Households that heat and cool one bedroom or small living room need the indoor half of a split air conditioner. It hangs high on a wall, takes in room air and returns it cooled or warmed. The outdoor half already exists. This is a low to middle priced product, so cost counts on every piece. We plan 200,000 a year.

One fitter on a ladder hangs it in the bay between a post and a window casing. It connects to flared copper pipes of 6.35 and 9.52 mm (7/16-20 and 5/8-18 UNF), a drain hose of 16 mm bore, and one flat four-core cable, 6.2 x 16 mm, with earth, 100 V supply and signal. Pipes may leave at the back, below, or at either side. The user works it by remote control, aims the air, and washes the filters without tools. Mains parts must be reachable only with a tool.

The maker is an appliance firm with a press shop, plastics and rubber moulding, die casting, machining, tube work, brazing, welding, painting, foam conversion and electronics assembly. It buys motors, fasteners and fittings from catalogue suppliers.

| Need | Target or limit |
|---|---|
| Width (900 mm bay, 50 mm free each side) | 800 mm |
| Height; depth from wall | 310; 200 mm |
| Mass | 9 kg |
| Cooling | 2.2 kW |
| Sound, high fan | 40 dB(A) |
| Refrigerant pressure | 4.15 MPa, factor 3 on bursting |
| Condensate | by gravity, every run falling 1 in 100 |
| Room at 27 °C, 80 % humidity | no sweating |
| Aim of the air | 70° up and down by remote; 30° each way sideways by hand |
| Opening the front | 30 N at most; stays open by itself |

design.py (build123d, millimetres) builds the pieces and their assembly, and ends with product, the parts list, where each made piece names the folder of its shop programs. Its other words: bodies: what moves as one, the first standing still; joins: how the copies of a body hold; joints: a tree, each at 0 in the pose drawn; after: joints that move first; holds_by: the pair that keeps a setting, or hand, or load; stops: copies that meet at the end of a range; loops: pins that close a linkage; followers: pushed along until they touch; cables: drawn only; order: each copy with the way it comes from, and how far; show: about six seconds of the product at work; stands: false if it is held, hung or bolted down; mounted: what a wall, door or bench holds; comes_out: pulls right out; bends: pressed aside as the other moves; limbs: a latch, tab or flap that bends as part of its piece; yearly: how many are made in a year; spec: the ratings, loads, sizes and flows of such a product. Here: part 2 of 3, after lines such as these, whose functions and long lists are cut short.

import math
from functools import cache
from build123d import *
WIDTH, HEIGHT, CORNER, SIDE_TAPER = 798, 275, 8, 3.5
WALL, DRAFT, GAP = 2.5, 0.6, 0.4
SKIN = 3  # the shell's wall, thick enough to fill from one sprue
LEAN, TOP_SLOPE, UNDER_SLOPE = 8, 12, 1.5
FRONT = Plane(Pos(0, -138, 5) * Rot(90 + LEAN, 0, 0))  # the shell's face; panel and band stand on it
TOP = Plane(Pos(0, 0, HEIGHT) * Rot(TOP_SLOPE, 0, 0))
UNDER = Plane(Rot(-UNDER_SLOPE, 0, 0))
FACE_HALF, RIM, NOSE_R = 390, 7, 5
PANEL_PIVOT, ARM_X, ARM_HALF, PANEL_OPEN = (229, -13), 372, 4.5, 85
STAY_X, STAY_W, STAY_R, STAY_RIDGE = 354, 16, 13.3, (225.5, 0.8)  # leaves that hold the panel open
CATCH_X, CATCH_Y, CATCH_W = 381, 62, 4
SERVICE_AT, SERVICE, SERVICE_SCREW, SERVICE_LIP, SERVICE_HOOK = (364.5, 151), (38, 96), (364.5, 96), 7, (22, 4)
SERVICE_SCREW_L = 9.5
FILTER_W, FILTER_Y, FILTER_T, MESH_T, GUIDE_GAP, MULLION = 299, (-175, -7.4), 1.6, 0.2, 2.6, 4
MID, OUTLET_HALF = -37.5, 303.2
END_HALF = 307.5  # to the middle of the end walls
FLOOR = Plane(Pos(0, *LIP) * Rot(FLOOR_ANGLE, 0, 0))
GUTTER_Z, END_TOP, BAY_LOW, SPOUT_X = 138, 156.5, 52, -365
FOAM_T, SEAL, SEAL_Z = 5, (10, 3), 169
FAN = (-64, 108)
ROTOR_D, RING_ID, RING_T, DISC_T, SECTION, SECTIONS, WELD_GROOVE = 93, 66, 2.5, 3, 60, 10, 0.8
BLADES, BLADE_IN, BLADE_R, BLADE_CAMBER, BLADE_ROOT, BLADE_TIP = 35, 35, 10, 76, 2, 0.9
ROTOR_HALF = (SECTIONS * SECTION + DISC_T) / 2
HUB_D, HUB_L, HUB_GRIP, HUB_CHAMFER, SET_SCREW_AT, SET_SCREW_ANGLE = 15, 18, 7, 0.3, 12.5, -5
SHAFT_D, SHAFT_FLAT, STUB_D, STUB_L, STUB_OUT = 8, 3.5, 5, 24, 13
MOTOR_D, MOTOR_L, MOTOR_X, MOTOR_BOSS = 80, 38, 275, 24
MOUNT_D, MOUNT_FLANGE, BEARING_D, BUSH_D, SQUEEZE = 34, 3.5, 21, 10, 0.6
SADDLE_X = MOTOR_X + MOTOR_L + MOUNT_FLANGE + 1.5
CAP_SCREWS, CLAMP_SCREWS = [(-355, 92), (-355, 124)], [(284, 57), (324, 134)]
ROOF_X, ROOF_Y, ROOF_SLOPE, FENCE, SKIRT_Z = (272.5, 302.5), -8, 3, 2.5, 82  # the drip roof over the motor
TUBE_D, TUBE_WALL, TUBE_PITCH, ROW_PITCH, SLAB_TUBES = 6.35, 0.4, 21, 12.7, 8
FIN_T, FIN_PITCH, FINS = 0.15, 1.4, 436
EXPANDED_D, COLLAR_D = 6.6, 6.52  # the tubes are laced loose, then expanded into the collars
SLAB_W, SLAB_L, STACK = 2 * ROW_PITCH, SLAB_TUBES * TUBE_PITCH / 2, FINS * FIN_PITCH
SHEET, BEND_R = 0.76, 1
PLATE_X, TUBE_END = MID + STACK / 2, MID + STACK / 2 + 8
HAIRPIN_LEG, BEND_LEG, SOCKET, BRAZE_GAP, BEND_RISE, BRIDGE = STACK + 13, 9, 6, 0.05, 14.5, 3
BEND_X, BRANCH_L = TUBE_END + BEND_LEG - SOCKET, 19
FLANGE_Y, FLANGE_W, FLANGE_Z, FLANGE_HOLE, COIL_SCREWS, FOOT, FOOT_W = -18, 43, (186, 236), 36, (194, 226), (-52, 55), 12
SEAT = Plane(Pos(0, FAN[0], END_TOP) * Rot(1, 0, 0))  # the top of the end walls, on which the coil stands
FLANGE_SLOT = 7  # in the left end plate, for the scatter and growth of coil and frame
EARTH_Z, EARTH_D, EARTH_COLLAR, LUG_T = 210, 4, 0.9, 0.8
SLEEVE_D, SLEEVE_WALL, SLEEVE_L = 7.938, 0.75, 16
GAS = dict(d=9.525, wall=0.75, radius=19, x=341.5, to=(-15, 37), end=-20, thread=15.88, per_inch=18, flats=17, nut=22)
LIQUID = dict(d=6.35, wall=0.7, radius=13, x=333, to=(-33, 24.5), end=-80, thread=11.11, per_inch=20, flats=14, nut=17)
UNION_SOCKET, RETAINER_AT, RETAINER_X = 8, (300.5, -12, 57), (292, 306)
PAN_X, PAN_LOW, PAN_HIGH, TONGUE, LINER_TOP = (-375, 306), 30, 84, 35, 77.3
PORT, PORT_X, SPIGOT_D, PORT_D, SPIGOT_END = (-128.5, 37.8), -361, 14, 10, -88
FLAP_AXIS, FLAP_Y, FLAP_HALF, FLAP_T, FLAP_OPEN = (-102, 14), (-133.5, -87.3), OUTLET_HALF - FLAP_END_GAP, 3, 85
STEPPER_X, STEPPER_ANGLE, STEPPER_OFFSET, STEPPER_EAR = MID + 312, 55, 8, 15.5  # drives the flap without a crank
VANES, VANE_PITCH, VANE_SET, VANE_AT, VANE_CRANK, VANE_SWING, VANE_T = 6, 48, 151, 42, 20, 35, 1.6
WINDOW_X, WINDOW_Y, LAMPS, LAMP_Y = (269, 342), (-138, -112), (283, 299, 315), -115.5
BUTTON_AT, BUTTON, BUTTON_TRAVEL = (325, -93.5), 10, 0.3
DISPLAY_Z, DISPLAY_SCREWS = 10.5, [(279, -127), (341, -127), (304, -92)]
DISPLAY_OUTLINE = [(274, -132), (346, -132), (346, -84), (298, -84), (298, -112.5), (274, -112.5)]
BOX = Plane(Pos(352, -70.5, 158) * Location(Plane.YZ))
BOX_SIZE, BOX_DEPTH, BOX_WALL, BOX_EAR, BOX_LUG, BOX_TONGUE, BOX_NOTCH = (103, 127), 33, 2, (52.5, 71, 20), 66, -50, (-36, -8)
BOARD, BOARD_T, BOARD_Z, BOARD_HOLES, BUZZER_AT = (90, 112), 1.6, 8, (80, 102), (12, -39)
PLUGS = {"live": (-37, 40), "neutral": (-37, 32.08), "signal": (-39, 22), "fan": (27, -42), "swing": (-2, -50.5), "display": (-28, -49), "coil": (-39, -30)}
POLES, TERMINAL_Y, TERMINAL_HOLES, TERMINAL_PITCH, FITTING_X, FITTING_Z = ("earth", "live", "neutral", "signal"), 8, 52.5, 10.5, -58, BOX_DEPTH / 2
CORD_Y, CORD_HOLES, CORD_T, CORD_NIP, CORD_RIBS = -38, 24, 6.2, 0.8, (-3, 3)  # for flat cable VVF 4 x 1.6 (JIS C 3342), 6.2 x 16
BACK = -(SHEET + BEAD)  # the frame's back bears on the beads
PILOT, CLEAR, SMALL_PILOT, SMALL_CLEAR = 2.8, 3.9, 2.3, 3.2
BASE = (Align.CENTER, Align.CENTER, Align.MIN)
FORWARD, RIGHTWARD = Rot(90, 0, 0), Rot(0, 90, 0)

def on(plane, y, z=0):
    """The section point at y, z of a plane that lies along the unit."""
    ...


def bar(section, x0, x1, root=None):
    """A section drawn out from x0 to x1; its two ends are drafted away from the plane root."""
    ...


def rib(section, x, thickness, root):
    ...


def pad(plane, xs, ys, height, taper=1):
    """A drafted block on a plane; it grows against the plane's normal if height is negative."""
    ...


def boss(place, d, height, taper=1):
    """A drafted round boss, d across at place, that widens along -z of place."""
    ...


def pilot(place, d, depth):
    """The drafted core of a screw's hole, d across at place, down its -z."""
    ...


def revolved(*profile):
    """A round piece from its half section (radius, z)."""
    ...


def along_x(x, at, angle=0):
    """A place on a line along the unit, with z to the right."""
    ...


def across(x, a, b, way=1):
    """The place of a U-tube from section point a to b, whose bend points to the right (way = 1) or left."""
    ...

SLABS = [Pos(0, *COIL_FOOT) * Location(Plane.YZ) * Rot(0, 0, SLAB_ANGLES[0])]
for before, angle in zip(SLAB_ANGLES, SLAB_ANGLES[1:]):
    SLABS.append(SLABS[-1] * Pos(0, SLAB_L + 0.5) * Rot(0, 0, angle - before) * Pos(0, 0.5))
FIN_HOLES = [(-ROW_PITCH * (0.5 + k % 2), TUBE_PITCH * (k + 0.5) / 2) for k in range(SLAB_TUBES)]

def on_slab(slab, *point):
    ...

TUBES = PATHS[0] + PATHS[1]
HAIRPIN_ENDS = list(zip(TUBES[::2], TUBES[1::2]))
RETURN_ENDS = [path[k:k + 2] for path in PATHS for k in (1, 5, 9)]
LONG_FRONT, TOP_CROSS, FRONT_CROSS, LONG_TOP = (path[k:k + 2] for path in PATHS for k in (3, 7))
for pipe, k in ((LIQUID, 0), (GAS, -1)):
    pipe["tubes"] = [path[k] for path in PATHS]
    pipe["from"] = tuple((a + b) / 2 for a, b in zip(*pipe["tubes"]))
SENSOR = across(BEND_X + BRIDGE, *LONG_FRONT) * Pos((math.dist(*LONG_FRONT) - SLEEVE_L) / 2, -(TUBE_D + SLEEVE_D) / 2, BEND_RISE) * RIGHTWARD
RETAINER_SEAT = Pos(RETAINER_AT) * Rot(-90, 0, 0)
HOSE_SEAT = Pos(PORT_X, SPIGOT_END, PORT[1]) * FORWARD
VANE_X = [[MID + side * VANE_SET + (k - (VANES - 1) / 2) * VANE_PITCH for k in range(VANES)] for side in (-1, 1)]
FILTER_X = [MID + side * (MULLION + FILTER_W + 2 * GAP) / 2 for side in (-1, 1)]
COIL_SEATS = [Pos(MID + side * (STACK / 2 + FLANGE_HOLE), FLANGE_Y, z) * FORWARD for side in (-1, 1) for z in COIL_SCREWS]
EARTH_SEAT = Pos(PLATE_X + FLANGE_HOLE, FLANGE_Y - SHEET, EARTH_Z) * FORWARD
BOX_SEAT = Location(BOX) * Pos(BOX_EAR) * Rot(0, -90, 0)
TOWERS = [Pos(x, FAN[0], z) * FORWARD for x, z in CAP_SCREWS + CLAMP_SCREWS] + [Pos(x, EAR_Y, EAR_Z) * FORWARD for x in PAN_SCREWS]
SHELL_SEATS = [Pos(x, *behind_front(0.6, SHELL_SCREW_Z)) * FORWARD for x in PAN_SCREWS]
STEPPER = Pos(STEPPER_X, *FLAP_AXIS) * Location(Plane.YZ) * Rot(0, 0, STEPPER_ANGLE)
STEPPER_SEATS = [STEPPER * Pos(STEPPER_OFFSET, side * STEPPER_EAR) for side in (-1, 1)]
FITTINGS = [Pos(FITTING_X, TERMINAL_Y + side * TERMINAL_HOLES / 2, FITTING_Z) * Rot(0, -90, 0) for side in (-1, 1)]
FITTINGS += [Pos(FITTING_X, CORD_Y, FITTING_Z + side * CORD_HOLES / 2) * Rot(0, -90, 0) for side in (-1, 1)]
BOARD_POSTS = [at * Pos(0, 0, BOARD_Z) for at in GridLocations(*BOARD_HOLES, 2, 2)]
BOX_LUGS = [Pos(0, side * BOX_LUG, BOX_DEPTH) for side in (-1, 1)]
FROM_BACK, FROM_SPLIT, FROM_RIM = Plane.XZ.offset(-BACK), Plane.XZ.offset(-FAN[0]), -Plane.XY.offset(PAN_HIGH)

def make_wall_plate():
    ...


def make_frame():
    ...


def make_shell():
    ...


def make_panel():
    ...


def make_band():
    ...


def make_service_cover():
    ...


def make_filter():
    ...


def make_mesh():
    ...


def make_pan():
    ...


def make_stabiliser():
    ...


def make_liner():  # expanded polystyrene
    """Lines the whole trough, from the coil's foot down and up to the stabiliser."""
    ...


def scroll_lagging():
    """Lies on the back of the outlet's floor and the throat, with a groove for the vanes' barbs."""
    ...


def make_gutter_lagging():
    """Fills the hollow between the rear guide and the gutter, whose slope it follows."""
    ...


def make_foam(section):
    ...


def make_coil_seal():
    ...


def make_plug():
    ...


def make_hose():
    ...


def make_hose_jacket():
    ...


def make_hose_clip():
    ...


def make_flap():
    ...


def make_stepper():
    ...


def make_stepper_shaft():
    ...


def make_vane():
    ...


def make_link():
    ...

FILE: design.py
def blade(thickness, z):
    """The section of a forward-curved blade; its edges draw in with its faces."""
    centre, trim = (BLADE_IN, -BLADE_R), math.degrees((BLADE_ROOT - thickness) / 2 / BLADE_R)
    with BuildSketch(Plane.XY.offset(z)) as section:
        with BuildLine():
            back, belly = (CenterArc(centre, BLADE_R + side * thickness / 2, 90 - trim, 2 * trim - BLADE_CAMBER) for side in (1, -1))
            Line(back @ 0, belly @ 0)
            Line(back @ 1, belly @ 1)
        make_face()
    return section.sketch.face()

def make_rotor_section(drive=False):
    """A ring with its blades toward -z. The drive section has a disc, and one blade less for the key of the set screw."""
    one = Solid.make_loft([blade(BLADE_ROOT, -RING_T).outer_wire(), blade(BLADE_TIP, -SECTION - WELD_GROOVE).outer_wire()], ruled=True)
    with BuildPart() as section:
        with Locations((0, 0, -RING_T)):
            Cylinder(ROTOR_D / 2, RING_T, align=BASE)
        if drive:
            add(boss(Pos(0, 0, -HUB_GRIP) * Rot(180, 0, 0), HUB_D + 5, HUB_GRIP - 1))
            Hole(HUB_D / 2)
        else:
            Hole(RING_ID / 2)
            add(weld_groove(), mode=Mode.SUBTRACT)
        add([Rot(0, 0, 360 / BLADES * k) * one for k in range(drive, BLADES)])
    return section.part


def weld_groove():
    """Locates the blade tips of the next section."""
    return revolved((BLADE_IN + 0.3, 1), (BLADE_IN + 0.3, -WELD_GROOVE), (ROTOR_D / 2 - 1.1, -WELD_GROOVE), (ROTOR_D / 2 - 1.1, 1))


def make_end_disc():
    with BuildPart() as disc:
        with Locations((0, 0, -DISC_T)):
            Cylinder(ROTOR_D / 2, DISC_T, align=BASE)
        add(weld_groove(), mode=Mode.SUBTRACT)
        add(boss(Pos(0, 0, STUB_L - STUB_OUT - DISC_T + 2), 9.5, STUB_L - STUB_OUT))
        with Locations((0, 0, -DISC_T - STUB_OUT)):
            add(make_stub(), mode=Mode.SUBTRACT)
    return disc.part


def make_stub():
    return revolved((0, 0), (STUB_D / 2, 0), (STUB_D / 2, STUB_L), (0, STUB_L))


def make_hub():
    bore, rim = SHAFT_D / 2, HUB_D / 2
    with BuildPart() as hub:
        add(revolved((bore, 0), (rim, 0), (rim, -HUB_L), (bore, -HUB_L)))
        chamfer(hub.faces().sort_by(Axis.Z)[-1].edges(), HUB_CHAMFER)
        with Locations((0, 0, -SET_SCREW_AT)):
            Cylinder(2, HUB_D, rotation=(0, 90, 0), align=BASE, mode=Mode.SUBTRACT)
    return hub.part


def make_fan_motor():
    r, neck = MOTOR_D / 2, MOTOR_BOSS / 2
    return revolved((4.05, -7.5), (neck, -7.5), (neck, 0), (r - 3, 0), (r, 3), (r, MOTOR_L - 3), (r - 3, MOTOR_L), (neck, MOTOR_L), (neck, MOTOR_L + 7.5), (0, MOTOR_L + 7.5), (0, 20), (4.05, 20))


def make_fan_shaft():
    with BuildPart() as shaft:
        add(revolved((0, -32), (SHAFT_D / 2 - 0.015, -32), (SHAFT_D / 2 - 0.015, 19.9), (0, 19.9)))
        add(pad(Plane.XY.offset(-32), (SHAFT_FLAT, 5), (-4, 4), 16, 0), mode=Mode.SUBTRACT)
    return shaft.part


def make_motor_mount():
    bore, seat = MOTOR_BOSS / 2 - 0.15, MOUNT_D / 2
    return revolved((bore, 0), (seat + 4, 0), (seat + 4, MOUNT_FLANGE), (seat, MOUNT_FLANGE), (seat, 7.5), (bore, 7.5))


def make_bearing_mount():
    bore, seat = BUSH_D / 2 - 0.15, BEARING_D / 2
    return revolved((bore, 0), (seat + 3, 0), (seat + 3, -2), (seat, -2), (seat, -9), (bore, -9))


def make_bush():
    bore, seat = STUB_D / 2 + 0.03, BUSH_D / 2
    return revolved((bore + 0.12, 1.3), (seat + 2, 1.3), (seat + 2, 0), (seat, 0), (seat - 0.15, -13.5), (0, -13.5), (0, -11.7), (bore, -11.7))


def side_plate(x):
    """Closes the front of an end wall, and carries the front of the coil."""
    return rib([(FAN[0], 64.3), (-100, 67), on_slab(0, 1, 0), on(SEAT, FOOT[0] - 1.5), (FAN[0], END_TOP)], x, 2.8, FROM_SPLIT)


def make_bearing_cap():
    x = MID - END_HALF
    with BuildPart() as cap:
        add(side_plate(x))
        with Locations((x, *FAN)):
            Cylinder((BEARING_D - SQUEEZE) / 2, 5, rotation=(0, 90, 0), mode=Mode.SUBTRACT)
        for at in CAP_SCREWS:
            add(pad(FROM_SPLIT, (at[0] - 5, x), (at[1] - 5, at[1] + 5), WALL))
        with BuildSketch(FROM_SPLIT):
            with Locations(*CAP_SCREWS):
                Circle(CLEAR / 2)
        extrude(amount=WALL, mode=Mode.SUBTRACT)
    return cap.part


def hood(radius, low):
    """Half round about the motor, with a skirt down to low in front."""
    with BuildSketch() as section:
        with Locations(FAN):
            Circle(radius)
            Rectangle(radius, 2 * radius, align=(Align.MAX, Align.CENTER), mode=Mode.INTERSECT)
        Polygon(FAN, (FAN[0] - radius, FAN[1]), (FAN[0] - radius, low), (FAN[0], low - 0.6), align=None)
    return section.sketch


def roof(low, high):
    """A strip from the hood's crown back to the frame, between two heights above the roof's face."""
    z, rise = FAN[1] + MOTOR_D / 2 + 3.5, (ROOF_Y - FAN[0]) * math.tan(math.radians(ROOF_SLOPE))
    return [(FAN[0], z + low), (ROOF_Y, z + rise + low), (ROOF_Y, z + rise + high), (FAN[0], z + high)]


def make_motor_clamp():
    """Drips from the bends and branches run down its roof and hood, inside the fence, and fall from the skirt into the pan."""
    x, r = MID + END_HALF, MOTOR_D / 2 + 1.5
    (low_x, low_z), (high_x, high_z) = CLAMP_SCREWS
    with BuildPart() as clamp:
        add(side_plate(x))
        add(bar(hood(r + 2, SKIRT_Z), x, SADDLE_X + 1.4, FROM_SPLIT))
        add(bar(hood(r + 2 + FENCE, SKIRT_Z), ROOF_X[1] - 2, ROOF_X[1], FROM_SPLIT))
        add(bar(roof(-2, FENCE), *ROOF_X, -FROM_SPLIT))
        add(bar(roof(0, FENCE + 1), ROOF_X[0] + 2, ROOF_X[1] - 2, -FROM_SPLIT), mode=Mode.SUBTRACT)
        add(pad(FROM_SPLIT, (low_x - 6, low_x + 6), (low_z - 5, FAN[1] - r), WALL))
        add(pad(FROM_SPLIT, (SADDLE_X, high_x + 5), (high_z - 5, high_z + 5), WALL))
        add(bar(hood(r, SKIRT_Z - 3), x + 1.4, SADDLE_X - 1.4, FROM_SPLIT), mode=Mode.SUBTRACT)
        with Locations((x, *FAN), (SADDLE_X, *FAN)):
            Cylinder((MOUNT_D - SQUEEZE) / 2, 5, rotation=(0, 90, 0), mode=Mode.SUBTRACT)
        with BuildSketch(FROM_SPLIT):
            with Locations(*CLAMP_SCREWS):
                Circle(CLEAR / 2)
        extrude(amount=WALL, mode=Mode.SUBTRACT)
    return clamp.part


def make_fins():
    bore = COLLAR_D / 2
    with BuildPart() as fin:
        with BuildSketch():
            Rectangle(SLAB_W, SLAB_L, align=(Align.MAX, Align.MIN))
            with Locations(*FIN_HOLES):
                Circle(bore + FIN_T / 2, mode=Mode.SUBTRACT)
        extrude(amount=FIN_T)
    with BuildPart() as stack:
        with BuildSketch():  # the collars of all fins, end to end
            with Locations(*FIN_HOLES):
                Circle(bore + FIN_T)
                Circle(bore, mode=Mode.SUBTRACT)
        extrude(amount=STACK)
        add([Pos(0, 0, k * FIN_PITCH) * fin.part for k in range(FINS)], clean=False)
    return stack.part


def end_plate_outline():
    """Round the three slabs, closed over the fan, with reliefs beside the flange and the foot."""
    low, high = FLANGE_Z
    root = SHEET + BEND_R
    rear, foot = FLANGE_Y - root, [on(SEAT, FOOT[0], root + 1), on(SEAT, FOOT[0], root), on(SEAT, FOOT[1], root), on(SEAT, FOOT[1], 14)]
    return [on_slab(0, 0, 0), on_slab(0, 0, 79.5), *foot, (rear - 3, low - 2), (rear - 3, low), (rear, low), (rear, high), (rear - 3, high), (rear - 3, 245),
            on_slab(1, -SLAB_W, SLAB_L), on_slab(1, -SLAB_W, 0), on_slab(0, -SLAB_W, SLAB_L), on_slab(0, -SLAB_W, 0)]

def make_end_plate(side):
    with BuildPart() as plate:
        with BuildSketch(Plane.YZ):
            Polygon(*end_plate_outline(), align=None)
            with Locations(*TUBES):
                Circle(COLLAR_D / 2, mode=Mode.SUBTRACT)
        extrude(amount=SHEET, dir=(side, 0, 0))
        with BuildSketch(Plane.XY.offset(FLANGE_Z[0])):
            with BuildLine():
                FilletPolyline((side * SHEET / 2, FLANGE_Y - 4), (side * SHEET / 2, FLANGE_Y - SHEET / 2), (side * FLANGE_W, FLANGE_Y - SHEET / 2), radius=BEND_R + SHEET / 2)
            trace(line_width=SHEET)
        extrude(amount=FLANGE_Z[1] - FLANGE_Z[0], dir=(0, 0, 1))
        with BuildSketch(Plane(SEAT.from_local_coords((0, FOOT[1], 0)), (1, 0, 0), -SEAT.y_dir)):  # the foot stands on the end wall and closes it
            with BuildLine():
                FilletPolyline((side * SHEET / 2, 4), (side * SHEET / 2, SHEET / 2), (side * FOOT_W, SHEET / 2), radius=BEND_R + SHEET / 2)
            trace(line_width=SHEET)
        extrude(amount=FOOT[1] - FOOT[0], dir=-SEAT.y_dir)
        with BuildSketch(Plane.XZ.offset(-FLANGE_Y)):
            with Locations(*[(side * FLANGE_HOLE, z) for z in COIL_SCREWS]):
                Circle(CLEAR / 2) if side > 0 else SlotOverall(FLANGE_SLOT, CLEAR)
        extrude(amount=2, both=True, mode=Mode.SUBTRACT)
        if side > 0:  # a drawn collar, tapped M4, for the earth screw
            with Locations((FLANGE_HOLE, FLANGE_Y, EARTH_Z)):
                Cylinder((EARTH_D + SHEET) / 2, EARTH_COLLAR, rotation=(-90, 0, 0), align=BASE)
                Cylinder(EARTH_D / 2, 4, rotation=(90, 0, 0), mode=Mode.SUBTRACT)
    return plate.part


def u_tube(d, wall, span, radius, legs):
    """A tube (without wall: a rod) bent to a U across x = 0 to span; the legs hang toward -z from where the bends begin."""
    with BuildPart() as tube:
        with BuildLine(Plane.XZ):
            Line((0, -legs[0]), (0, 0))
            if span > 2 * radius:
                Line(CenterArc((radius, 0), radius, 180, -90) @ 1, CenterArc((span - radius, 0), radius, 90, -90) @ 0)
            else:
                CenterArc((radius, 0), radius, 180, -180)
            Line((span, 0), (span, -legs[1]))
        with BuildSketch(Plane.XY.offset(-legs[0])):
            Circle(d / 2)
            if wall:
                Circle(d / 2 - wall, mode=Mode.SUBTRACT)
        sweep()
    return tube.part


def make_hairpin_blank():
    return u_tube(TUBE_D, TUBE_WALL, TUBE_PITCH, TUBE_PITCH / 2, (HAIRPIN_LEG, HAIRPIN_LEG))


def make_hairpin():
    """As expanded in the stack: the legs grow, their ends are belled for the return bends, and the wall thins."""
    r, bore, wide, mouth = TUBE_D / 2, TUBE_D / 2 - TUBE_WALL, EXPANDED_D / 2, TUBE_D / 2 + BRAZE_GAP
    wide_bore, bell = math.sqrt(wide ** 2 - r ** 2 + bore ** 2), math.sqrt(mouth ** 2 + r ** 2 - bore ** 2)
    end, neck = -HAIRPIN_LEG, SOCKET - HAIRPIN_LEG
    with BuildPart() as hairpin:
        add(u_tube(TUBE_D, TUBE_WALL, TUBE_PITCH, TUBE_PITCH / 2, (1, 1)))
        with Locations((0, 0), (TUBE_PITCH, 0)):
            add(revolved((bore, -1), (r, -1), (wide, -3), (wide, neck + 1), (bell, neck), (bell, end), (mouth, end), (mouth, neck), (wide_bore, neck + 1), (wide_bore, -3)))
    return hairpin.part


def bend_sizes(ends):
    """The long crossovers have flat crowns, and longer legs to bridge the short ones."""
    span = math.dist(*ends)
    leg = BEND_LEG + (BRIDGE if span > 2 * BEND_RISE else 0)
    return TUBE_D, TUBE_WALL, span, min(span / 2, BEND_RISE), (leg, leg)


def make_return_bend(ends):
    return u_tube(*bend_sizes(ends))


def make_branch(pipe):
    """A return bend with a socket on its crown."""
    d, wall, span, radius, legs = bend_sizes(pipe["tubes"])
    bore, socket, stop = pipe["d"] / 2 - pipe["wall"], pipe["d"] / 2 + BRAZE_GAP, BRANCH_L - SOCKET
    with BuildPart() as branch:
        add(u_tube(d, 0, span, radius, legs))
        with Locations((span / 2, 0)):
            add(revolved((0, radius), (3, radius), (socket + 0.8, stop - 0.6), (socket + 0.8, BRANCH_L), (0, BRANCH_L)))
            add(revolved((0, radius), (2.4, radius), (bore, stop), (socket, stop), (socket, BRANCH_L), (0, BRANCH_L)), mode=Mode.SUBTRACT)
        add(u_tube(d - 2 * wall, 0, span, radius, legs), mode=Mode.SUBTRACT)
    return branch.part


def pipe_sizes(pipe):
    bend = pipe["x"] - pipe["radius"]
    return pipe["d"], pipe["wall"], math.dist(pipe["from"], pipe["to"]), pipe["radius"], (bend - BEND_X - BRANCH_L + SOCKET, bend - pipe["end"])


def make_pipe(pipe):
    return u_tube(*pipe_sizes(pipe))


def make_lagging(pipe):  # from the branch, where the pan or the roof is still under it, to the union
    d, _, span, radius, legs = pipe_sizes(pipe)
    return u_tube(d + 2 * FOAM_T - 0.08, FOAM_T, span, radius, (legs[0] - SOCKET - 0.2, legs[1] - UNION_SOCKET - 0.2))


def make_tube(d, wall, length):
    return revolved((d / 2 - wall, 0), (d / 2, 0), (d / 2, length), (d / 2 - wall, length))


def make_retainer():
    (left, right), (_, y, z) = RETAINER_X, RETAINER_AT
    back = -WALL
    with BuildSketch() as jaws:
        Polygon((y, z + 5), (back, z + 5.2), (back, 12.5), (-40, 13), (-40, 20), (-22, z - 7.6), (y, z - 7.4), align=None)
        for pipe in (GAS, LIQUID):
            r = pipe["d"] / 2 + FOAM_T - 0.8
            with Locations(pipe["to"]):
                Circle(r, mode=Mode.SUBTRACT)
                Polygon((0, r), (-30, r + 1), (-30, -r - 1), (0, -r), align=None, mode=Mode.SUBTRACT)
    with BuildPart() as retainer:
        add(rib(jaws.sketch, left + 2.4, 3.4, Plane.XZ.offset(-back)))
        add(pad(Plane.XZ.offset(-y - WALL), (left + 2.4, right - 0.6), (z - 5, z + 5), WALL))
        with Locations(RETAINER_SEAT):
            Cylinder(CLEAR / 2, 3 * WALL, mode=Mode.SUBTRACT)
    return retainer.part


def make_flare_nut(pipe):
    with BuildPart() as nut:
        with BuildSketch(Plane.XY.offset(-8)):
            RegularPolygon(pipe["nut"] / 2, 6, major_radius=False)
        extrude(amount=-16)
        Cylinder(pipe["thread"] / 2, 40, mode=Mode.SUBTRACT)
        Hole(pipe["d"] / 2 + 0.1)
    return nut.part


def make_union(pipe):  # SAE 45 degree flare
    bore, socket, thread, flats = pipe["d"] / 2 - pipe["wall"], pipe["d"] / 2 + BRAZE_GAP, pipe["thread"], pipe["flats"]
    with BuildPart() as union:
        with BuildSketch(Plane.XY.offset(-6)):
            RegularPolygon(flats / 2, 6, major_radius=False)
            Circle(socket + 1, mode=Mode.SUBTRACT)
        extrude(amount=6)
        add(revolved((socket, UNION_SOCKET), (socket + 1.5, UNION_SOCKET), (socket + 1.5, -6), (thread / 2, -6), (thread / 2, -16), (bore + 0.4, -15.6 - thread / 2 + bore), (bore, -15.6 - thread / 2 + bore), (bore, 0), (socket, 0)))
    return union.part


def make_thermistor():
    """A bulb with a leaf spring that presses it to the side of its pocket."""
    bore, bulb = SLEEVE_D / 2 - SLEEVE_WALL, 2.5
    with BuildPart() as sensor:
        with Locations((0, bulb - bore, -2)):
            Cylinder(bulb, SLEEVE_L + 4, align=BASE)
        with BuildSketch(mode=Mode.PRIVATE) as leaf:
            with BuildLine():
                ThreePointArc((bulb - 1, 0), (bore - 0.25, SLEEVE_L / 2), (bulb - 1, SLEEVE_L))
            trace(line_width=0.2)
        add(rib(leaf.sketch, 0, 2, None))
    return sensor.part


def make_box():
    w, h = BOX_SIZE[0] / 2, BOX_SIZE[1] / 2
    rim = Plane.XY.offset(BOX_DEPTH)
    with BuildPart() as box:
        add(pad(rim, (-w, w), (-h, h), -BOX_DEPTH))
        add([boss(lug * Pos(0, 0, -8) * Rot(180, 0, 0), 6.5, 8) for lug in BOX_LUGS])
        add([boss(seat, 7, -FITTING_X - w + 1.5) for seat in FITTINGS])
        for y in CORD_RIBS:  # they nip the cable against the clamp's ribs
            add(pad(Plane.YZ.offset(1 - w), (CORD_Y + y - 1, CORD_Y + y + 1), (FITTING_Z - CORD_HOLES / 2, FITTING_Z + CORD_HOLES / 2), FITTING_X + w - 1 + CORD_T - CORD_NIP / 2, 5))
        # An ear for the screw above, a tongue for the frame below
        add(pad(rim, (BOX_EAR[0] - WALL - 0.1, BOX_EAR[0] + 0.1), (h - 1, BOX_EAR[1] + 6), BOX_EAR[2] - 6 - BOX_DEPTH, DRAFT))
        with Locations(BOX_EAR):
            Cylinder(CLEAR / 2, 8, rotation=(0, 90, 0), mode=Mode.SUBTRACT)
        add(pad(Plane.YZ.offset(w - 1.5), (BOX_TONGUE - 8, BOX_TONGUE + 8), (0, BOX_WALL), BACK - BOX.origin.Y - w + 1.5, DRAFT))
        add(pad(rim, (BOX_WALL - w, w - BOX_WALL), (BOX_WALL - h, h - BOX_WALL), BOX_WALL - BOX_DEPTH), mode=Mode.SUBTRACT)
        add([boss(post, 6, BOARD_Z - 1) for post in BOARD_POSTS])
        add([pilot(top, SMALL_PILOT, 6.5) for top in (*BOARD_POSTS, *BOX_LUGS)], mode=Mode.SUBTRACT)
        add([pilot(seat, PILOT, 11) for seat in FITTINGS], mode=Mode.SUBTRACT)
        add(pad(rim, (-w - 1, 4 - w), (TERMINAL_Y - 8, TERMINAL_Y + 8), -8), mode=Mode.SUBTRACT)  # notches for the leads
        add(pad(rim, BOX_NOTCH, (-h - 1, 4 - h), -8), mode=Mode.SUBTRACT)
    return box.part


def make_box_cover():
    with BuildPart() as cover:
        with BuildSketch():
            Rectangle(*BOX_SIZE)
            with GridLocations(1, 2 * BOX_LUG, 1, 2):
                Circle(4.5)
                Circle(SMALL_CLEAR / 2, mode=Mode.SUBTRACT)
            with Locations(BUZZER_AT), GridLocations(5, 1, 5, 1):
                SlotOverall(16, 2.5, rotation=90, mode=Mode.SUBTRACT)
        extrude(amount=1.6)
        with BuildSketch():
            Rectangle(*(v - 2 * BOX_WALL - GAP for v in BOX_SIZE))
            Rectangle(*(v - 2 * BOX_WALL - 3 for v in BOX_SIZE), mode=Mode.SUBTRACT)
        extrude(amount=-2)
    return cover.part


def make_terminal_block():
    with BuildPart() as block:
        Box(20, TERMINAL_HOLES + 8, 4, align=BASE)
        Box(20, len(POLES) * TERMINAL_PITCH + 1.5, 15, align=BASE)
        with Locations((0, 0, 15)), GridLocations(1, TERMINAL_PITCH, 1, len(POLES)):
            Box(20, 8.5, 8, mode=Mode.SUBTRACT)
        with GridLocations(1, TERMINAL_HOLES, 1, 2):
            Hole(CLEAR / 2)
    return block.part


def make_earth_lug():
    with BuildPart() as lug:
        with BuildSketch():
            Circle(4)
            Rectangle(12, 3.4, align=(Align.MIN, Align.CENTER))
            Circle(EARTH_D / 2 + 0.15, mode=Mode.SUBTRACT)
        extrude(amount=LUG_T)
        with Locations((9.5, 0, 1.8)):
            Cylinder(1.6, 5, rotation=(0, 90, 0))
    return lug.part


def make_cord_clamp():
    with BuildPart() as clamp:
        with BuildSketch():
            RectangleRounded(CORD_HOLES + 8, 10, 2)
            with GridLocations(CORD_HOLES, 1, 2, 1):
                Circle(CLEAR / 2, mode=Mode.SUBTRACT)
        extrude(amount=3)
        add([pad(Plane.XY, (4 - CORD_HOLES / 2, CORD_HOLES / 2 - 4), (y - 1, y + 1), -1.5 * CORD_NIP, 10) for y in CORD_RIBS])
    return clamp.part


def make_control_board():
    with BuildPart() as board:
        with BuildSketch():
            Rectangle(*BOARD)
            with GridLocations(*BOARD_HOLES, 2, 2):
                Circle(SMALL_CLEAR / 2, mode=Mode.SUBTRACT)
        extrude(amount=BOARD_T)
    return board.part


def make_display_board():  # its parts face down, so y is mirrored
    with BuildPart() as board:
        with BuildSketch():
            Polygon(*[(x, -y) for x, y in DISPLAY_OUTLINE], align=None)
            with Locations(*[(x, -y) for x, y in DISPLAY_SCREWS]):
                Circle(SMALL_CLEAR / 2, mode=Mode.SUBTRACT)
        extrude(amount=BOARD_T)
    return board.part


def make_window():
    (left, right), (front, rear) = WINDOW_X, WINDOW_Y
    inner = Plane.XY.offset(SKIN)
    with BuildPart() as window:
        add(pad(inner, (left + 0.15, right - 0.15), (front + 0.3, rear - 0.3), -SKIN))
        with BuildSketch(inner):  # a flange inside the shell
            Polygon((left, front + 5), (right + 4, front + 5), (right + 4, rear + 1.5), (312, rear + 1.5), (312, -87.5), (297, -87.5), (297, rear + 1.5), (left, rear + 1.5), align=None)
        extrude(amount=1.2, dir=(0, 0, 1))
        add([boss(Pos(*at, DISPLAY_Z), 6, DISPLAY_Z - SKIN - 0.5) for at in DISPLAY_SCREWS])
        add([pilot(Pos(*at, DISPLAY_Z), SMALL_PILOT, 8) for at in DISPLAY_SCREWS], mode=Mode.SUBTRACT)
        add([pad(Plane.XY, (x - 2.5, x + 2.5), (LAMP_Y - 1, LAMP_Y + 1), 5, -1) for x in LAMPS], mode=Mode.SUBTRACT)
    return window.part


def make_button():
    with BuildPart() as button:
        with BuildSketch():
            RectangleRounded(BUTTON, BUTTON, 1)
        extrude(amount=1.8)
        add(boss(Pos(0, 0, 5), 6, 4))
        with Locations((0, 0, 1.8)):
            Cylinder(1.72, 4, align=BASE, mode=Mode.SUBTRACT)
    return button.part


def make_switch():
    with BuildPart() as switch:
        with Locations((0, 0, DISPLAY_Z - 3.5)):
            Box(6, 6, 3.5, align=BASE)
            Cylinder(1.8, 2 * (2 + BUTTON_TRAVEL), mode=Mode.SUBTRACT)
    return switch.part


def make_switch_stem():
    return revolved((0, 1.8), (1.75, 1.8), (1.75, DISPLAY_Z - 1.5), (0, DISPLAY_Z - 1.5))


def make_screw(d, length):
    head, high = 0.945 * d, 0.83 * d
    return revolved((0, -length), (0.1 * d, -length), (d / 2, 0.8 * d - length), (d / 2, 0), (head, 0), (head, 0.58 * high), (0.68 * head, high), (0, high))


def make_earth_screw():
    return revolved((0, -6), (1.55, -6), (2, -5.5), (2, 0), (4, 0), (4, 1.4), (2.45, 3.1), (0, 3.1))


def make_set_screw():
    return revolved((0, -5), (1.55, -5), (2, -4.5), (2, 0), (0, 0))


if __name__ == "__main__":
    front, under, box = Location(FRONT), Location(UNDER), Location(BOX)
    screw, small_screw = make_screw(3.5, 13), make_screw(2.9, 6.5)
    rotor_section, fins, hairpin, return_bend = make_rotor_section(), make_fins(), make_hairpin(), make_return_bend(RETURN_ENDS[0])
    vane, link, air_filter, mesh, motor_mount = make_vane(), make_link(), make_filter(), make_mesh(), make_motor_mount()
    rotor_left, rotor_right, bearing_x = MID - ROTOR_HALF, MID + ROTOR_HALF, MID - END_HALF + 3.2
    filter_seat = Location(TOP.offset(-SKIN - GUIDE_GAP))
    seal_seat = Pos(MID, BACK - 3.4, GUTTER_Z) * Rot(90 - math.degrees(math.atan2(1.4, HEIGHT - GUTTER_Z)), 0, 0) * Pos(0, SEAL_Z - GUTTER_Z)
    flap_seat = Pos(MID, *FLAP_AXIS) * Rot(-UNDER_SLOPE, 0, 0)
    hub_seat = along_x(rotor_right, FAN, SET_SCREW_ANGLE)
    liquid_seat, gas_seat = (across(pipe["x"] - pipe["radius"], pipe["from"], pipe["to"]) for pipe in (LIQUID, GAS))
    button_seat = under * Pos(*BUTTON_AT)
    assembly = Compound(children=[
        Location() * make_wall_plate(),  # Wall plate-1
        Location() * make_frame(),  # Rear frame-1
        Location() * make_shell(),  # Front shell-1
        front * make_panel(),  # Front panel-1
        front * make_band(),  # Front band-1
        front * make_service_cover(),  # Service cover-1
        *[filter_seat * Pos(x, 0) * air_filter for x in FILTER_X],  # Filter frame
        *[filter_seat * Pos(x, 0, FILTER_T) * mesh for x in FILTER_X],  # Filter mesh
        Location() * make_pan(),  # Drain pan-1
        Location() * make_stabiliser(),  # Stabiliser-1
        Location() * make_liner(),  # Pan liner-1
        Location() * make_foam(scroll_lagging()),  # Scroll lagging-1
        Location() * make_gutter_lagging(),  # Gutter lagging-1
        seal_seat * make_coil_seal(),  # Coil seal-1
        along_x(PAN_X[1] + 15, PORT) * make_plug(),  # Drain plug-1
        Location() * make_hose(),  # Drain hose-1
        Location() * make_hose_jacket(),  # Hose jacket-1
        HOSE_SEAT * Pos(0, 0, 3) * make_hose_clip(),  # Hose clip-1
        flap_seat * make_flap(),  # Flap-1
        STEPPER * make_stepper(),  # Swing motor-1
        along_x(STEPPER_X, FLAP_AXIS, -UNDER_SLOPE) * make_stepper_shaft(),  # Swing motor shaft-1
        *[Location(FLOOR) * Pos(x, VANE_AT) * vane for row in VANE_X for x in row],  # Vane
        *[Location(FLOOR) * Pos(MID + side * VANE_SET, VANE_AT - VANE_CRANK, 0.1) * link for side in (-1, 1)],  # Link bar
        along_x(rotor_left + DISC_T, FAN) * make_end_disc(),  # Rotor end disc-1
        along_x(rotor_left - STUB_OUT, FAN) * make_stub(),  # Stub shaft-1
        *[along_x(rotor_left + DISC_T + k * SECTION, FAN, 4 * k) * rotor_section for k in range(1, SECTIONS)],  # Rotor section
        along_x(rotor_right, FAN) * make_rotor_section(True),  # Rotor drive section-1
        hub_seat * make_hub(),  # Rotor hub-1
        hub_seat * Pos(SHAFT_FLAT + 5, 0, -SET_SCREW_AT) * RIGHTWARD * make_set_screw(),  # Set screw-1
        along_x(MOTOR_X, FAN) * make_fan_motor(),  # Fan motor-1
        along_x(MOTOR_X, FAN, SET_SCREW_ANGLE) * make_fan_shaft(),  # Fan motor shaft-1
        along_x(MOTOR_X, FAN) * Rot(180, 0, 0) * motor_mount,  # Motor mount-1
        along_x(MOTOR_X + MOTOR_L, FAN) * motor_mount,  # Motor mount-2
        along_x(bearing_x, FAN) * make_bearing_mount(),  # Bearing mount-1
        along_x(bearing_x, FAN) * make_bush(),  # Bearing bush-1
        Location() * make_bearing_cap(),  # Bearing cap-1
        Location() * make_motor_clamp(),  # Motor clamp-1
        *[Pos(MID - STACK / 2, 0, 0) * slab * fins for slab in SLABS],  # Fin stack
        Pos(MID - STACK / 2, 0, 0) * make_end_plate(-1),  # Left end plate-1

        Pos(PLATE_X, 0, 0) * make_end_plate(1),  # Right end plate-1
        *[across(TUBE_END - HAIRPIN_LEG, *ends, -1) * hairpin for ends in HAIRPIN_ENDS],  # Hairpin
        *[across(BEND_X, *ends) * return_bend for ends in RETURN_ENDS],  # Return bend
        across(BEND_X, *FRONT_CROSS) * make_return_bend(FRONT_CROSS),  # Front crossover-1
        across(BEND_X, *TOP_CROSS) * make_return_bend(TOP_CROSS),  # Top crossover-1
        across(BEND_X + BRIDGE, *LONG_FRONT) * make_return_bend(LONG_FRONT),  # Long front crossover-1
        across(BEND_X + BRIDGE, *LONG_TOP) * make_return_bend(LONG_TOP),  # Long top crossover-1
        across(BEND_X, *LIQUID["tubes"]) * make_branch(LIQUID),  # Liquid branch-1
        across(BEND_X, *GAS["tubes"]) * make_branch(GAS),  # Gas branch-1
        liquid_seat * make_pipe(LIQUID),  # Liquid pipe-1
        gas_seat * make_pipe(GAS),  # Gas pipe-1
        liquid_seat * make_lagging(LIQUID),  # Liquid pipe lagging-1
        gas_seat * make_lagging(GAS),  # Gas pipe lagging-1
        Location() * make_retainer(),  # Pipe retainer-1
        along_x(LIQUID["end"], LIQUID["to"]) * make_union(LIQUID),  # Liquid union-1
        along_x(GAS["end"], GAS["to"]) * make_union(GAS),  # Gas union-1
        along_x(LIQUID["end"], LIQUID["to"]) * make_flare_nut(LIQUID),  # Liquid flare nut-1
        along_x(GAS["end"], GAS["to"]) * make_flare_nut(GAS),  # Gas flare nut-1
        SENSOR * make_tube(SLEEVE_D, SLEEVE_WALL, SLEEVE_L),  # Sensor pocket-1
        SENSOR * make_thermistor(),  # Coil thermistor-1
        box * make_box(),  # Electrical box-1
        box * Pos(0, 0, BOX_DEPTH) * make_box_cover(),  # Box cover-1
        box * Pos(0, 0, BOARD_Z) * make_control_board(),  # Control board-1
        box * Pos(FITTING_X, TERMINAL_Y, FITTING_Z) * Rot(0, -90, 0) * make_terminal_block(),  # Terminal block-1
        box * Pos(FITTING_X, CORD_Y, FITTING_Z) * Rot(0, -90, 0) * make_cord_clamp(),  # Cord clamp-1
        under * make_window(),  # Indicator window-1
        under * Pos(0, 0, DISPLAY_Z + BOARD_T) * Rot(180, 0, 0) * make_display_board(),  # Display board-1
        button_seat * make_button(),  # Button-1
        button_seat * make_switch(),  # Tact switch-1
        button_seat * make_switch_stem(),  # Tact switch stem-1
        *[seat * Pos(0, 0, WALL) * screw for seat in TOWERS[:4]],  # Fan screw
        *[seat * Pos(0, 0, WALL) * screw for seat in TOWERS[4:]],  # Pan screw
        *[seat * Pos(0, 0, SHEET) * screw for seat in COIL_SEATS],  # Coil screw
        BOX_SEAT * Pos(0, 0, WALL) * screw,  # Box screw-1
        RETAINER_SEAT * Pos(0, 0, WALL) * screw,  # Retainer screw-1
        *[box * seat * Pos(0, 0, high) * screw for seat, high in zip(FITTINGS, (4, 4, 3, 3))],  # Terminal screw
        *[seat * screw for seat in SHELL_SEATS],  # Shell screw
        *[seat * Pos(0, 0, 0.8) * small_screw for seat in STEPPER_SEATS],  # Swing motor screw
        *[box * post * Pos(0, 0, BOARD_T) * small_screw for post in BOARD_POSTS],  # Board screw
        *[box * lug * Pos(0, 0, 1.6) * small_screw for lug in BOX_LUGS],  # Cover screw
        *[under * Pos(*at, DISPLAY_Z + BOARD_T) * small_screw for at in DISPLAY_SCREWS],  # Display screw
        front * Pos(*SERVICE_SCREW, 1.6) * make_screw(2.9, SERVICE_SCREW_L),  # Service screw-1
        EARTH_SEAT * make_earth_lug(),  # Earth lug-1
        EARTH_SEAT * Pos(0, 0, LUG_T) * make_earth_screw(),  # Earth screw-1
    ])


def copies(name, count, first=1):
    return [f"{name}-{k}" for k in range(first, first + count)]


def made(name, material, finish, **more):
    return {name: {"folder": name.lower().replace(" ", "_"), "material": material, "finish": finish, **more}}


def bought(name, what, material, finish, grams, **more):
    return {name: {"bought": what, "material": material, "finish": finish, "grams": grams, **more}}


def put(names, way=None, travel=40, **more):
    return {"put": [names] if isinstance(names, str) else names, **({"from": list(way), "travel": travel} if way else {}), **more}


def group(name, steps, way, travel):
    return [{"group": name, "steps": steps}, put("@" + name, way, travel)]


def flare(pipe, male):
    return [{"male": male, "d": pipe["thread"], "pitch": round(25.4 / pipe["per_inch"], 3), "from": [0, 0, -7 if male else -8], "to": [0, 0, -16 if male else -20]}]


def cable(d, colour, *points):
    """Each point is a place and the direction there."""
    return {"d": d, "finish": f"{colour} plastic", "through": [["frame", list(at), list(way)] for at, way in points]}


def in_box(*point):
    return BOX.from_local_coords(point)


def terminal(pole, side):
    """Where a wire enters a bay of the terminal block, from the left (side = -1) or right."""
    return in_box(FITTING_X - 12, TERMINAL_Y + (1.5 - POLES.index(pole)) * TERMINAL_PITCH, FITTING_Z + side * 8)


def plug(name):
    return [(in_box(*PLUGS[name], BOARD_Z + 16), LEFT), (in_box(*PLUGS[name], BOARD_Z + BOARD_T), LEFT)]


def lead(d, colour, name, notch, *points):
    """From a motor or sensor up through the notch under the box to its plug."""
    return cable(d, colour, *points, (in_box(BOX_NOTCH[1] - notch, -BOX_SIZE[1] / 2, BOX_DEPTH - 4), UP), *plug(name))


LEFT, RIGHT, AHEAD, BEHIND, UP, DOWN = (-1, 0, 0), (1, 0, 0), (0, -1, 0), (0, 1, 0), (0, 0, 1), (0, 0, -1)
IVORY, DARK = "#e6e2d9 plastic", "#303234 plastic"
FAN_MOTOR, SWING_MOTOR, SWITCH = "brushless fan motor 12 V 20 W, 600 to 1400 rpm, with driver and Hall output", "geared stepper motor 24 mm, 12 V 1 W, 64:1, 50 mN m", "tact switch 6 x 6"
HOSE = "corrugated PE drain hose with cuffs and foam jacket, 14 mm bore, 470 long"
ROTOR = ["Rotor end disc-1", *copies("Rotor section", SECTIONS - 1), "Rotor drive section-1"]
HAIRPINS = copies("Hairpin", len(HAIRPIN_ENDS))
BENDS = {**dict(zip(copies("Return bend", len(RETURN_ENDS)), RETURN_ENDS)), "Front crossover-1": FRONT_CROSS, "Top crossover-1": TOP_CROSS,
         "Long front crossover-1": LONG_FRONT, "Long top crossover-1": LONG_TOP, "Liquid branch-1": LIQUID["tubes"], "Gas branch-1": GAS["tubes"]}
LAGGINGS, CORES = ["Liquid pipe lagging-1", "Gas pipe lagging-1"], dict(zip(POLES, ("green", "black", "white", "red")))
PLATES, STACKS = ["Left end plate-1", "Right end plate-1"], copies("Fin stack", len(SLABS))
CORD_END = in_box(FITTING_X + 3.5, CORD_Y + 8, FITTING_Z)
SIDES, FILTER_WAY, STAY_Y = ("left", "right"), tuple(-TOP.y_dir), PANEL_PIVOT[0] - STAY_R - 1
VANE_LIST = [(f"{SIDES[s]} vane {k + 1}", f"Vane-{s * VANES + k + 1}", s, k, x) for s, row in enumerate(VANE_X) for k, x in enumerate(row)]

product = {
    "name": "Wall-mounted indoor unit of a split air conditioner",
    "yearly": 200000,
    "pieces": {
        **made("Wall plate", "galvanised steel DX51D", "zinc steel"),
        **made("Rear frame", "HIPS", IVORY),
        **made("Front shell", "HIPS", IVORY),
        **made("Front panel", "ABS", "#f1f2f2 plastic"),
        **made("Front band", "ABS", "#efe7d9 plastic"),
        **made("Service cover", "ABS V0", IVORY),
        **made("Filter frame", "PP", DARK, flexible=True),
        **bought("Filter mesh", "woven PP air filter mesh, cut to size", "PP", "#55585c plastic", 3, flexible=True),
        **made("Drain pan", "HIPS", IVORY),
        **made("Stabiliser", "HIPS", DARK),
        **made("Pan liner", "foam", "white foam"),
        **{k: v for name in ("Scroll lagging", "Gutter lagging", "Coil seal") for k, v in made(name, "foam", "grey foam").items()},
        **made("Drain plug", "rubber EPDM", "black rubber"),
        **bought("Drain hose", HOSE, "LDPE", "#c9c9c4 plastic", 30, flexible=True),
        **bought("Hose jacket", HOSE, "foam", "grey foam", 3),
        **bought("Hose clip", "spring band hose clip 17 mm", "stainless spring steel 301", "stainless steel", 3, flexible=True),
        **made("Flap", "ABS", "#ebe1cd plastic"),
        **bought("Swing motor", SWING_MOTOR, "steel", "zinc steel", 32),
        **bought("Swing motor shaft", SWING_MOTOR, "brass", "brass", 2),
        **made("Vane", "PP", DARK),
        **made("Link bar", "PP", DARK, flexible=True),
        **made("Rotor end disc", "SAN", DARK),  # the rotor's SAN is glass-filled
        **made("Rotor section", "SAN", DARK),
        **made("Rotor drive section", "SAN", DARK),
        **made("Rotor hub", "aluminium 6061-T6", "aluminium", threads=[{"male": False, "d": 4, "pitch": 0.7, "from": [HUB_D / 2, 0, -SET_SCREW_AT], "to": [SHAFT_FLAT, 0, -SET_SCREW_AT]}]),
        "Stub shaft": {"bought": f"ISO2338 {STUB_D}x{STUB_L}"},
        "Set screw": {"bought": "ISO4026 M4x5"},
        **bought("Fan motor", FAN_MOTOR, "resin and steel", "#d8d8d0 plastic", 900),
        **bought("Fan motor shaft", FAN_MOTOR, "steel", "steel", 20),
        **made("Motor mount", "rubber EPDM", "black rubber"),
        **made("Bearing mount", "rubber EPDM", "black rubber"),
        **made("Bearing bush", "acetal (POM)", "white plastic"),
        **made("Bearing cap", "HIPS", IVORY),
        **made("Motor clamp", "ABS V0", IVORY),
        **made("Fin stack", "aluminium 1050-H14", "aluminium"),
        **made("Left end plate", "galvanised steel DX51D", "zinc steel"),
        **made("Right end plate", "galvanised steel DX51D", "zinc steel"),
        **made("Hairpin", "copper", "copper", set=True),
        **{k: v for name in ("Return bend", "Front crossover", "Top crossover", "Long front crossover", "Long top crossover", "Liquid pipe", "Gas pipe", "Sensor pocket")
           for k, v in made(name, "copper", "copper").items()},
        **bought("Liquid branch", "copper Y branch (tripod) for coil tubes, 1/4 in socket", "copper", "copper", 4),
        **bought("Gas branch", "copper Y branch (tripod) for coil tubes, 3/8 in socket", "copper", "copper", 5),
        **bought("Liquid pipe lagging", "slit self-sealing foam pipe sleeve 1/4 in x 5 mm, cut to length", "foam", "grey foam", 3),
        **bought("Gas pipe lagging", "slit self-sealing foam pipe sleeve 3/8 in x 5 mm, cut to length", "foam", "grey foam", 4),
        **made("Pipe retainer", "HIPS", IVORY),
        **bought("Liquid union", "solder flare union 1/4 in, 7/16-20 UNF", "brass CW617N", "brass", 16, threads=flare(LIQUID, True)),
        **bought("Gas union", "solder flare union 3/8 in, 5/8-18 UNF", "brass CW617N", "brass", 28, threads=flare(GAS, True)),
        **bought("Liquid flare nut", "flare nut 1/4 in, 7/16-20 UNF", "brass CW617N", "brass", 22, threads=flare(LIQUID, False)),
        **bought("Gas flare nut", "flare nut 3/8 in, 5/8-18 UNF", "brass CW617N", "brass", 34, threads=flare(GAS, False)),
        **bought("Coil thermistor", "NTC thermistor 10 k in a copper bulb, with spring clip", "copper", "copper", 3),
        **made("Electrical box", "ABS V0", IVORY),
        **made("Box cover", "ABS V0", IVORY),
        **made("Control board", "FR4", "green"),
        **bought("Terminal block", "terminal block 4-way (earth, L, N, signal) 250 V 20 A with thermal fuse", "PBT-GF30 V0", "black plastic", 32),
        **bought("Earth lug", "toothed ring terminal M4 for 2 mm2 wire", "brass C260", "tin", 0.6),
        **made("Cord clamp", "PA6 V0", "white plastic"),
        **made("Indicator window", "PC", "#9ba1a0 plastic"),  # smoked; it passes infrared
        **made("Display board", "FR4", "green"),
        **made("Button", "ABS", "#b4b2ac plastic"),
        **bought("Tact switch", SWITCH, "PA6", "black plastic", 0.3),
        **bought("Tact switch stem", SWITCH, "PA6", "black plastic", 0.1),
        **{f"{name} screw": {"bought": "TAPPING 3.5x13"} for name in ("Fan", "Pan", "Coil", "Box", "Retainer", "Terminal", "Shell")},
        **{f"{name} screw": {"bought": "TAPPING 2.9x6.5"} for name in ("Swing motor", "Board", "Cover", "Display")},
        "Service screw": {"bought": f"TAPPING 2.9x{SERVICE_SCREW_L}"},
        "Earth screw": {"bought": "ISO7045 M4x6"},
    },
    "bodies": {
        "frame": ["Rear frame-1"],
        "rotor": [*ROTOR, "Stub shaft-1", "Rotor hub-1", "Set screw-1", "Fan motor shaft-1"],
        "flap": ["Flap-1", "Swing motor shaft-1"],
        "panel": ["Front panel-1"],
        "button": ["Button-1", "Tact switch stem-1"],
        **{f"{side} filter": [f"Filter frame-{k + 1}", f"Filter mesh-{k + 1}"] for k, side in enumerate(SIDES)},
        **{f"{side} link": [f"Link bar-{k + 1}"] for k, side in enumerate(SIDES)},
        **{name: [copy] for name, copy, *_ in VANE_LIST},
    },
    "joins": [
        ["Rear frame-1", "Wall plate-1", "snap"],
        ["Front shell-1", "Rear frame-1", "snap"],
        ["Front band-1", "Front shell-1", "snap"],
        ["Front panel-1", "Front shell-1", "snap"],
        ["Flap-1", "Drain pan-1", "snap"],
        *[[copy, "Rear frame-1", "snap"] for _, copy, *_ in VANE_LIST],
        *[[f"Filter mesh-{k}", f"Filter frame-{k}", "weld"] for k in (1, 2)],
        ["Stabiliser-1", "Drain pan-1", "glue"],
        ["Pan liner-1", "Drain pan-1", "glue"],
        *[[foam, "Rear frame-1", "glue"] for foam in ("Scroll lagging-1", "Gutter lagging-1", "Coil seal-1")],
        ["Drain plug-1", "Drain pan-1", "press"],
        ["Drain hose-1", "Drain pan-1", "press"],
        ["Hose clip-1", "Drain hose-1", "clamp"],
        *[[a, b, "weld"] for a, b in zip(ROTOR, ROTOR[1:])],  # ultrasonic
        ["Rotor end disc-1", "Stub shaft-1", "overmould"],
        ["Rotor drive section-1", "Rotor hub-1", "overmould"],
        *[[mount, "Fan motor-1", "press"] for mount in copies("Motor mount", 2)],
        *[[mount, "Motor clamp-1", "clamp"] for mount in copies("Motor mount", 2)],
        ["Bearing bush-1", "Bearing mount-1", "press"],
        ["Bearing mount-1", "Bearing cap-1", "clamp"],
        *[[pin, STACKS[k // 2 % len(SLABS)], "press"] for k, pin in enumerate(HAIRPINS)],  # expanded into the collars
        *[[pin, plate, "press"] for pin in HAIRPINS for plate in PLATES],
        *[[bend, HAIRPINS[TUBES.index(tube) // 2], "solder"] for bend, ends in BENDS.items() for tube in ends],  # torch-brazed with copper-phosphorus rings
        *[[f"{name} pipe-1", f"{name} {fitting}-1", "solder"] for name in ("Liquid", "Gas") for fitting in ("branch", "union")],
        *[[f"{name} pipe lagging-1", f"{name} pipe-1", "press"] for name in ("Liquid", "Gas")],
        ["Sensor pocket-1", "Long front crossover-1", "solder"],
        ["Coil thermistor-1", "Sensor pocket-1", "clamp"],
        ["Indicator window-1", "Front shell-1", "glue"],
        ["Tact switch-1", "Display board-1", "solder"],
        ["Button-1", "Tact switch stem-1", "press"],
    ],
    "joints": [
        {"name": "fan", "type": "hinge", "on": "frame", "moves": "rotor", "at": [MID, *FAN], "axis": LEFT},
        {"name": "flap", "type": "hinge", "on": "frame", "moves": "flap", "at": [MID, *FLAP_AXIS], "axis": RIGHT, "range": [0, FLAP_OPEN], "holds_by": ["Swing motor-1", "Swing motor shaft-1"]},
        {"name": "panel", "type": "hinge", "on": "frame", "moves": "panel", "at": [0, *on(FRONT, *PANEL_PIVOT)], "axis": LEFT, "range": [0, PANEL_OPEN], "holds_by": ["Front panel-1", "Front shell-1"], "after": {f"{side} catch": 5 for side in SIDES}},
        {"name": "button", "type": "slide", "on": "frame", "moves": "button", "at": UNDER.from_local_coords((*BUTTON_AT, 5)), "axis": UNDER.z_dir, "range": [0, BUTTON_TRAVEL], "holds_by": ["Tact switch-1", "Tact switch stem-1"]},
        *[{"name": f"{side} filter", "type": "slide", "on": "frame", "moves": f"{side} filter", "at": [x, *on(TOP, -90, -4)], "axis": FILTER_WAY, "range": [0, 170], "comes_out": True,
           "after": {"panel": PANEL_OPEN}, "holds_by": [f"Filter frame-{k + 1}", "Front shell-1"]} for k, (side, x) in enumerate(zip(SIDES, FILTER_X))],
        *[{"name": name, "type": "hinge", "on": "frame", "moves": name, "at": [x, *on(FLOOR, VANE_AT)], "axis": FLOOR.z_dir,
           **({"range": [-VANE_SWING, VANE_SWING], "holds_by": [f"Link bar-{s + 1}", "Rear frame-1"]} if k == 0 else {})} for name, _, s, k, x in VANE_LIST],
        *[{"name": f"{side} link", "type": "hinge", "on": f"{side} vane 1", "moves": f"{side} link", "at": [row[0], *on(FLOOR, VANE_AT - VANE_CRANK)], "axis": FLOOR.z_dir} for side, row in zip(SIDES, VANE_X)],
    ],
    "loops": [{"between": [f"{SIDES[s]} link", name], "at": [x, *on(FLOOR, VANE_AT - VANE_CRANK)], "axis": FLOOR.z_dir} for name, _, s, k, x in VANE_LIST if k],
    "limbs": [{"name": f"{side} catch", "of": "Front panel-1", "box": [[x - 3.5, CATCH_Y - 1, -7], [x + 3.5, CATCH_Y + 2, RIM - WALL - 0.2]], "at": FRONT.from_local_coords((x, CATCH_Y + 0.8, RIM - WALL - 0.2)), "axis": RIGHT, "range": [0, 5]}
              for side, x in zip(SIDES, (-CATCH_X, CATCH_X))]
             + [{"name": f"{side} stay", "of": "Front panel-1", "box": [[x - STAY_W / 2 - 0.5, STAY_Y - 1.5, -16], [x + STAY_W / 2 + 0.5, STAY_Y + 1.5, RIM - WALL - 0.2]],
                 "at": FRONT.from_local_coords((x, STAY_Y, RIM - WALL - 0.2)), "axis": LEFT, "range": [0, 3.5]} for side, x in zip(SIDES, (-STAY_X, STAY_X))],
    "followers": [{"joint": f"{side} stay", "between": ["Front panel-1", "Front shell-1"], "toward": -1} for side in SIDES],
    "bends": [[frame, "Front shell-1"] for frame in copies("Filter frame", 2)] + [[link, "Rear frame-1"] for link in copies("Link bar", 2)],
    "stops": [
        *[{"joint": "flap", "at": at, "between": ["Flap-1", "Drain pan-1"]} for at in (0, FLAP_OPEN)],
        *[{"joint": "panel", "at": at, "between": ["Front panel-1", "Front shell-1"]} for at in (0, PANEL_OPEN)],
        *[{"joint": f"{side} vane 1", "at": at, "between": [f"Link bar-{k + 1}", "Rear frame-1"]} for k, side in enumerate(SIDES) for at in (-VANE_SWING, VANE_SWING)],
    ],
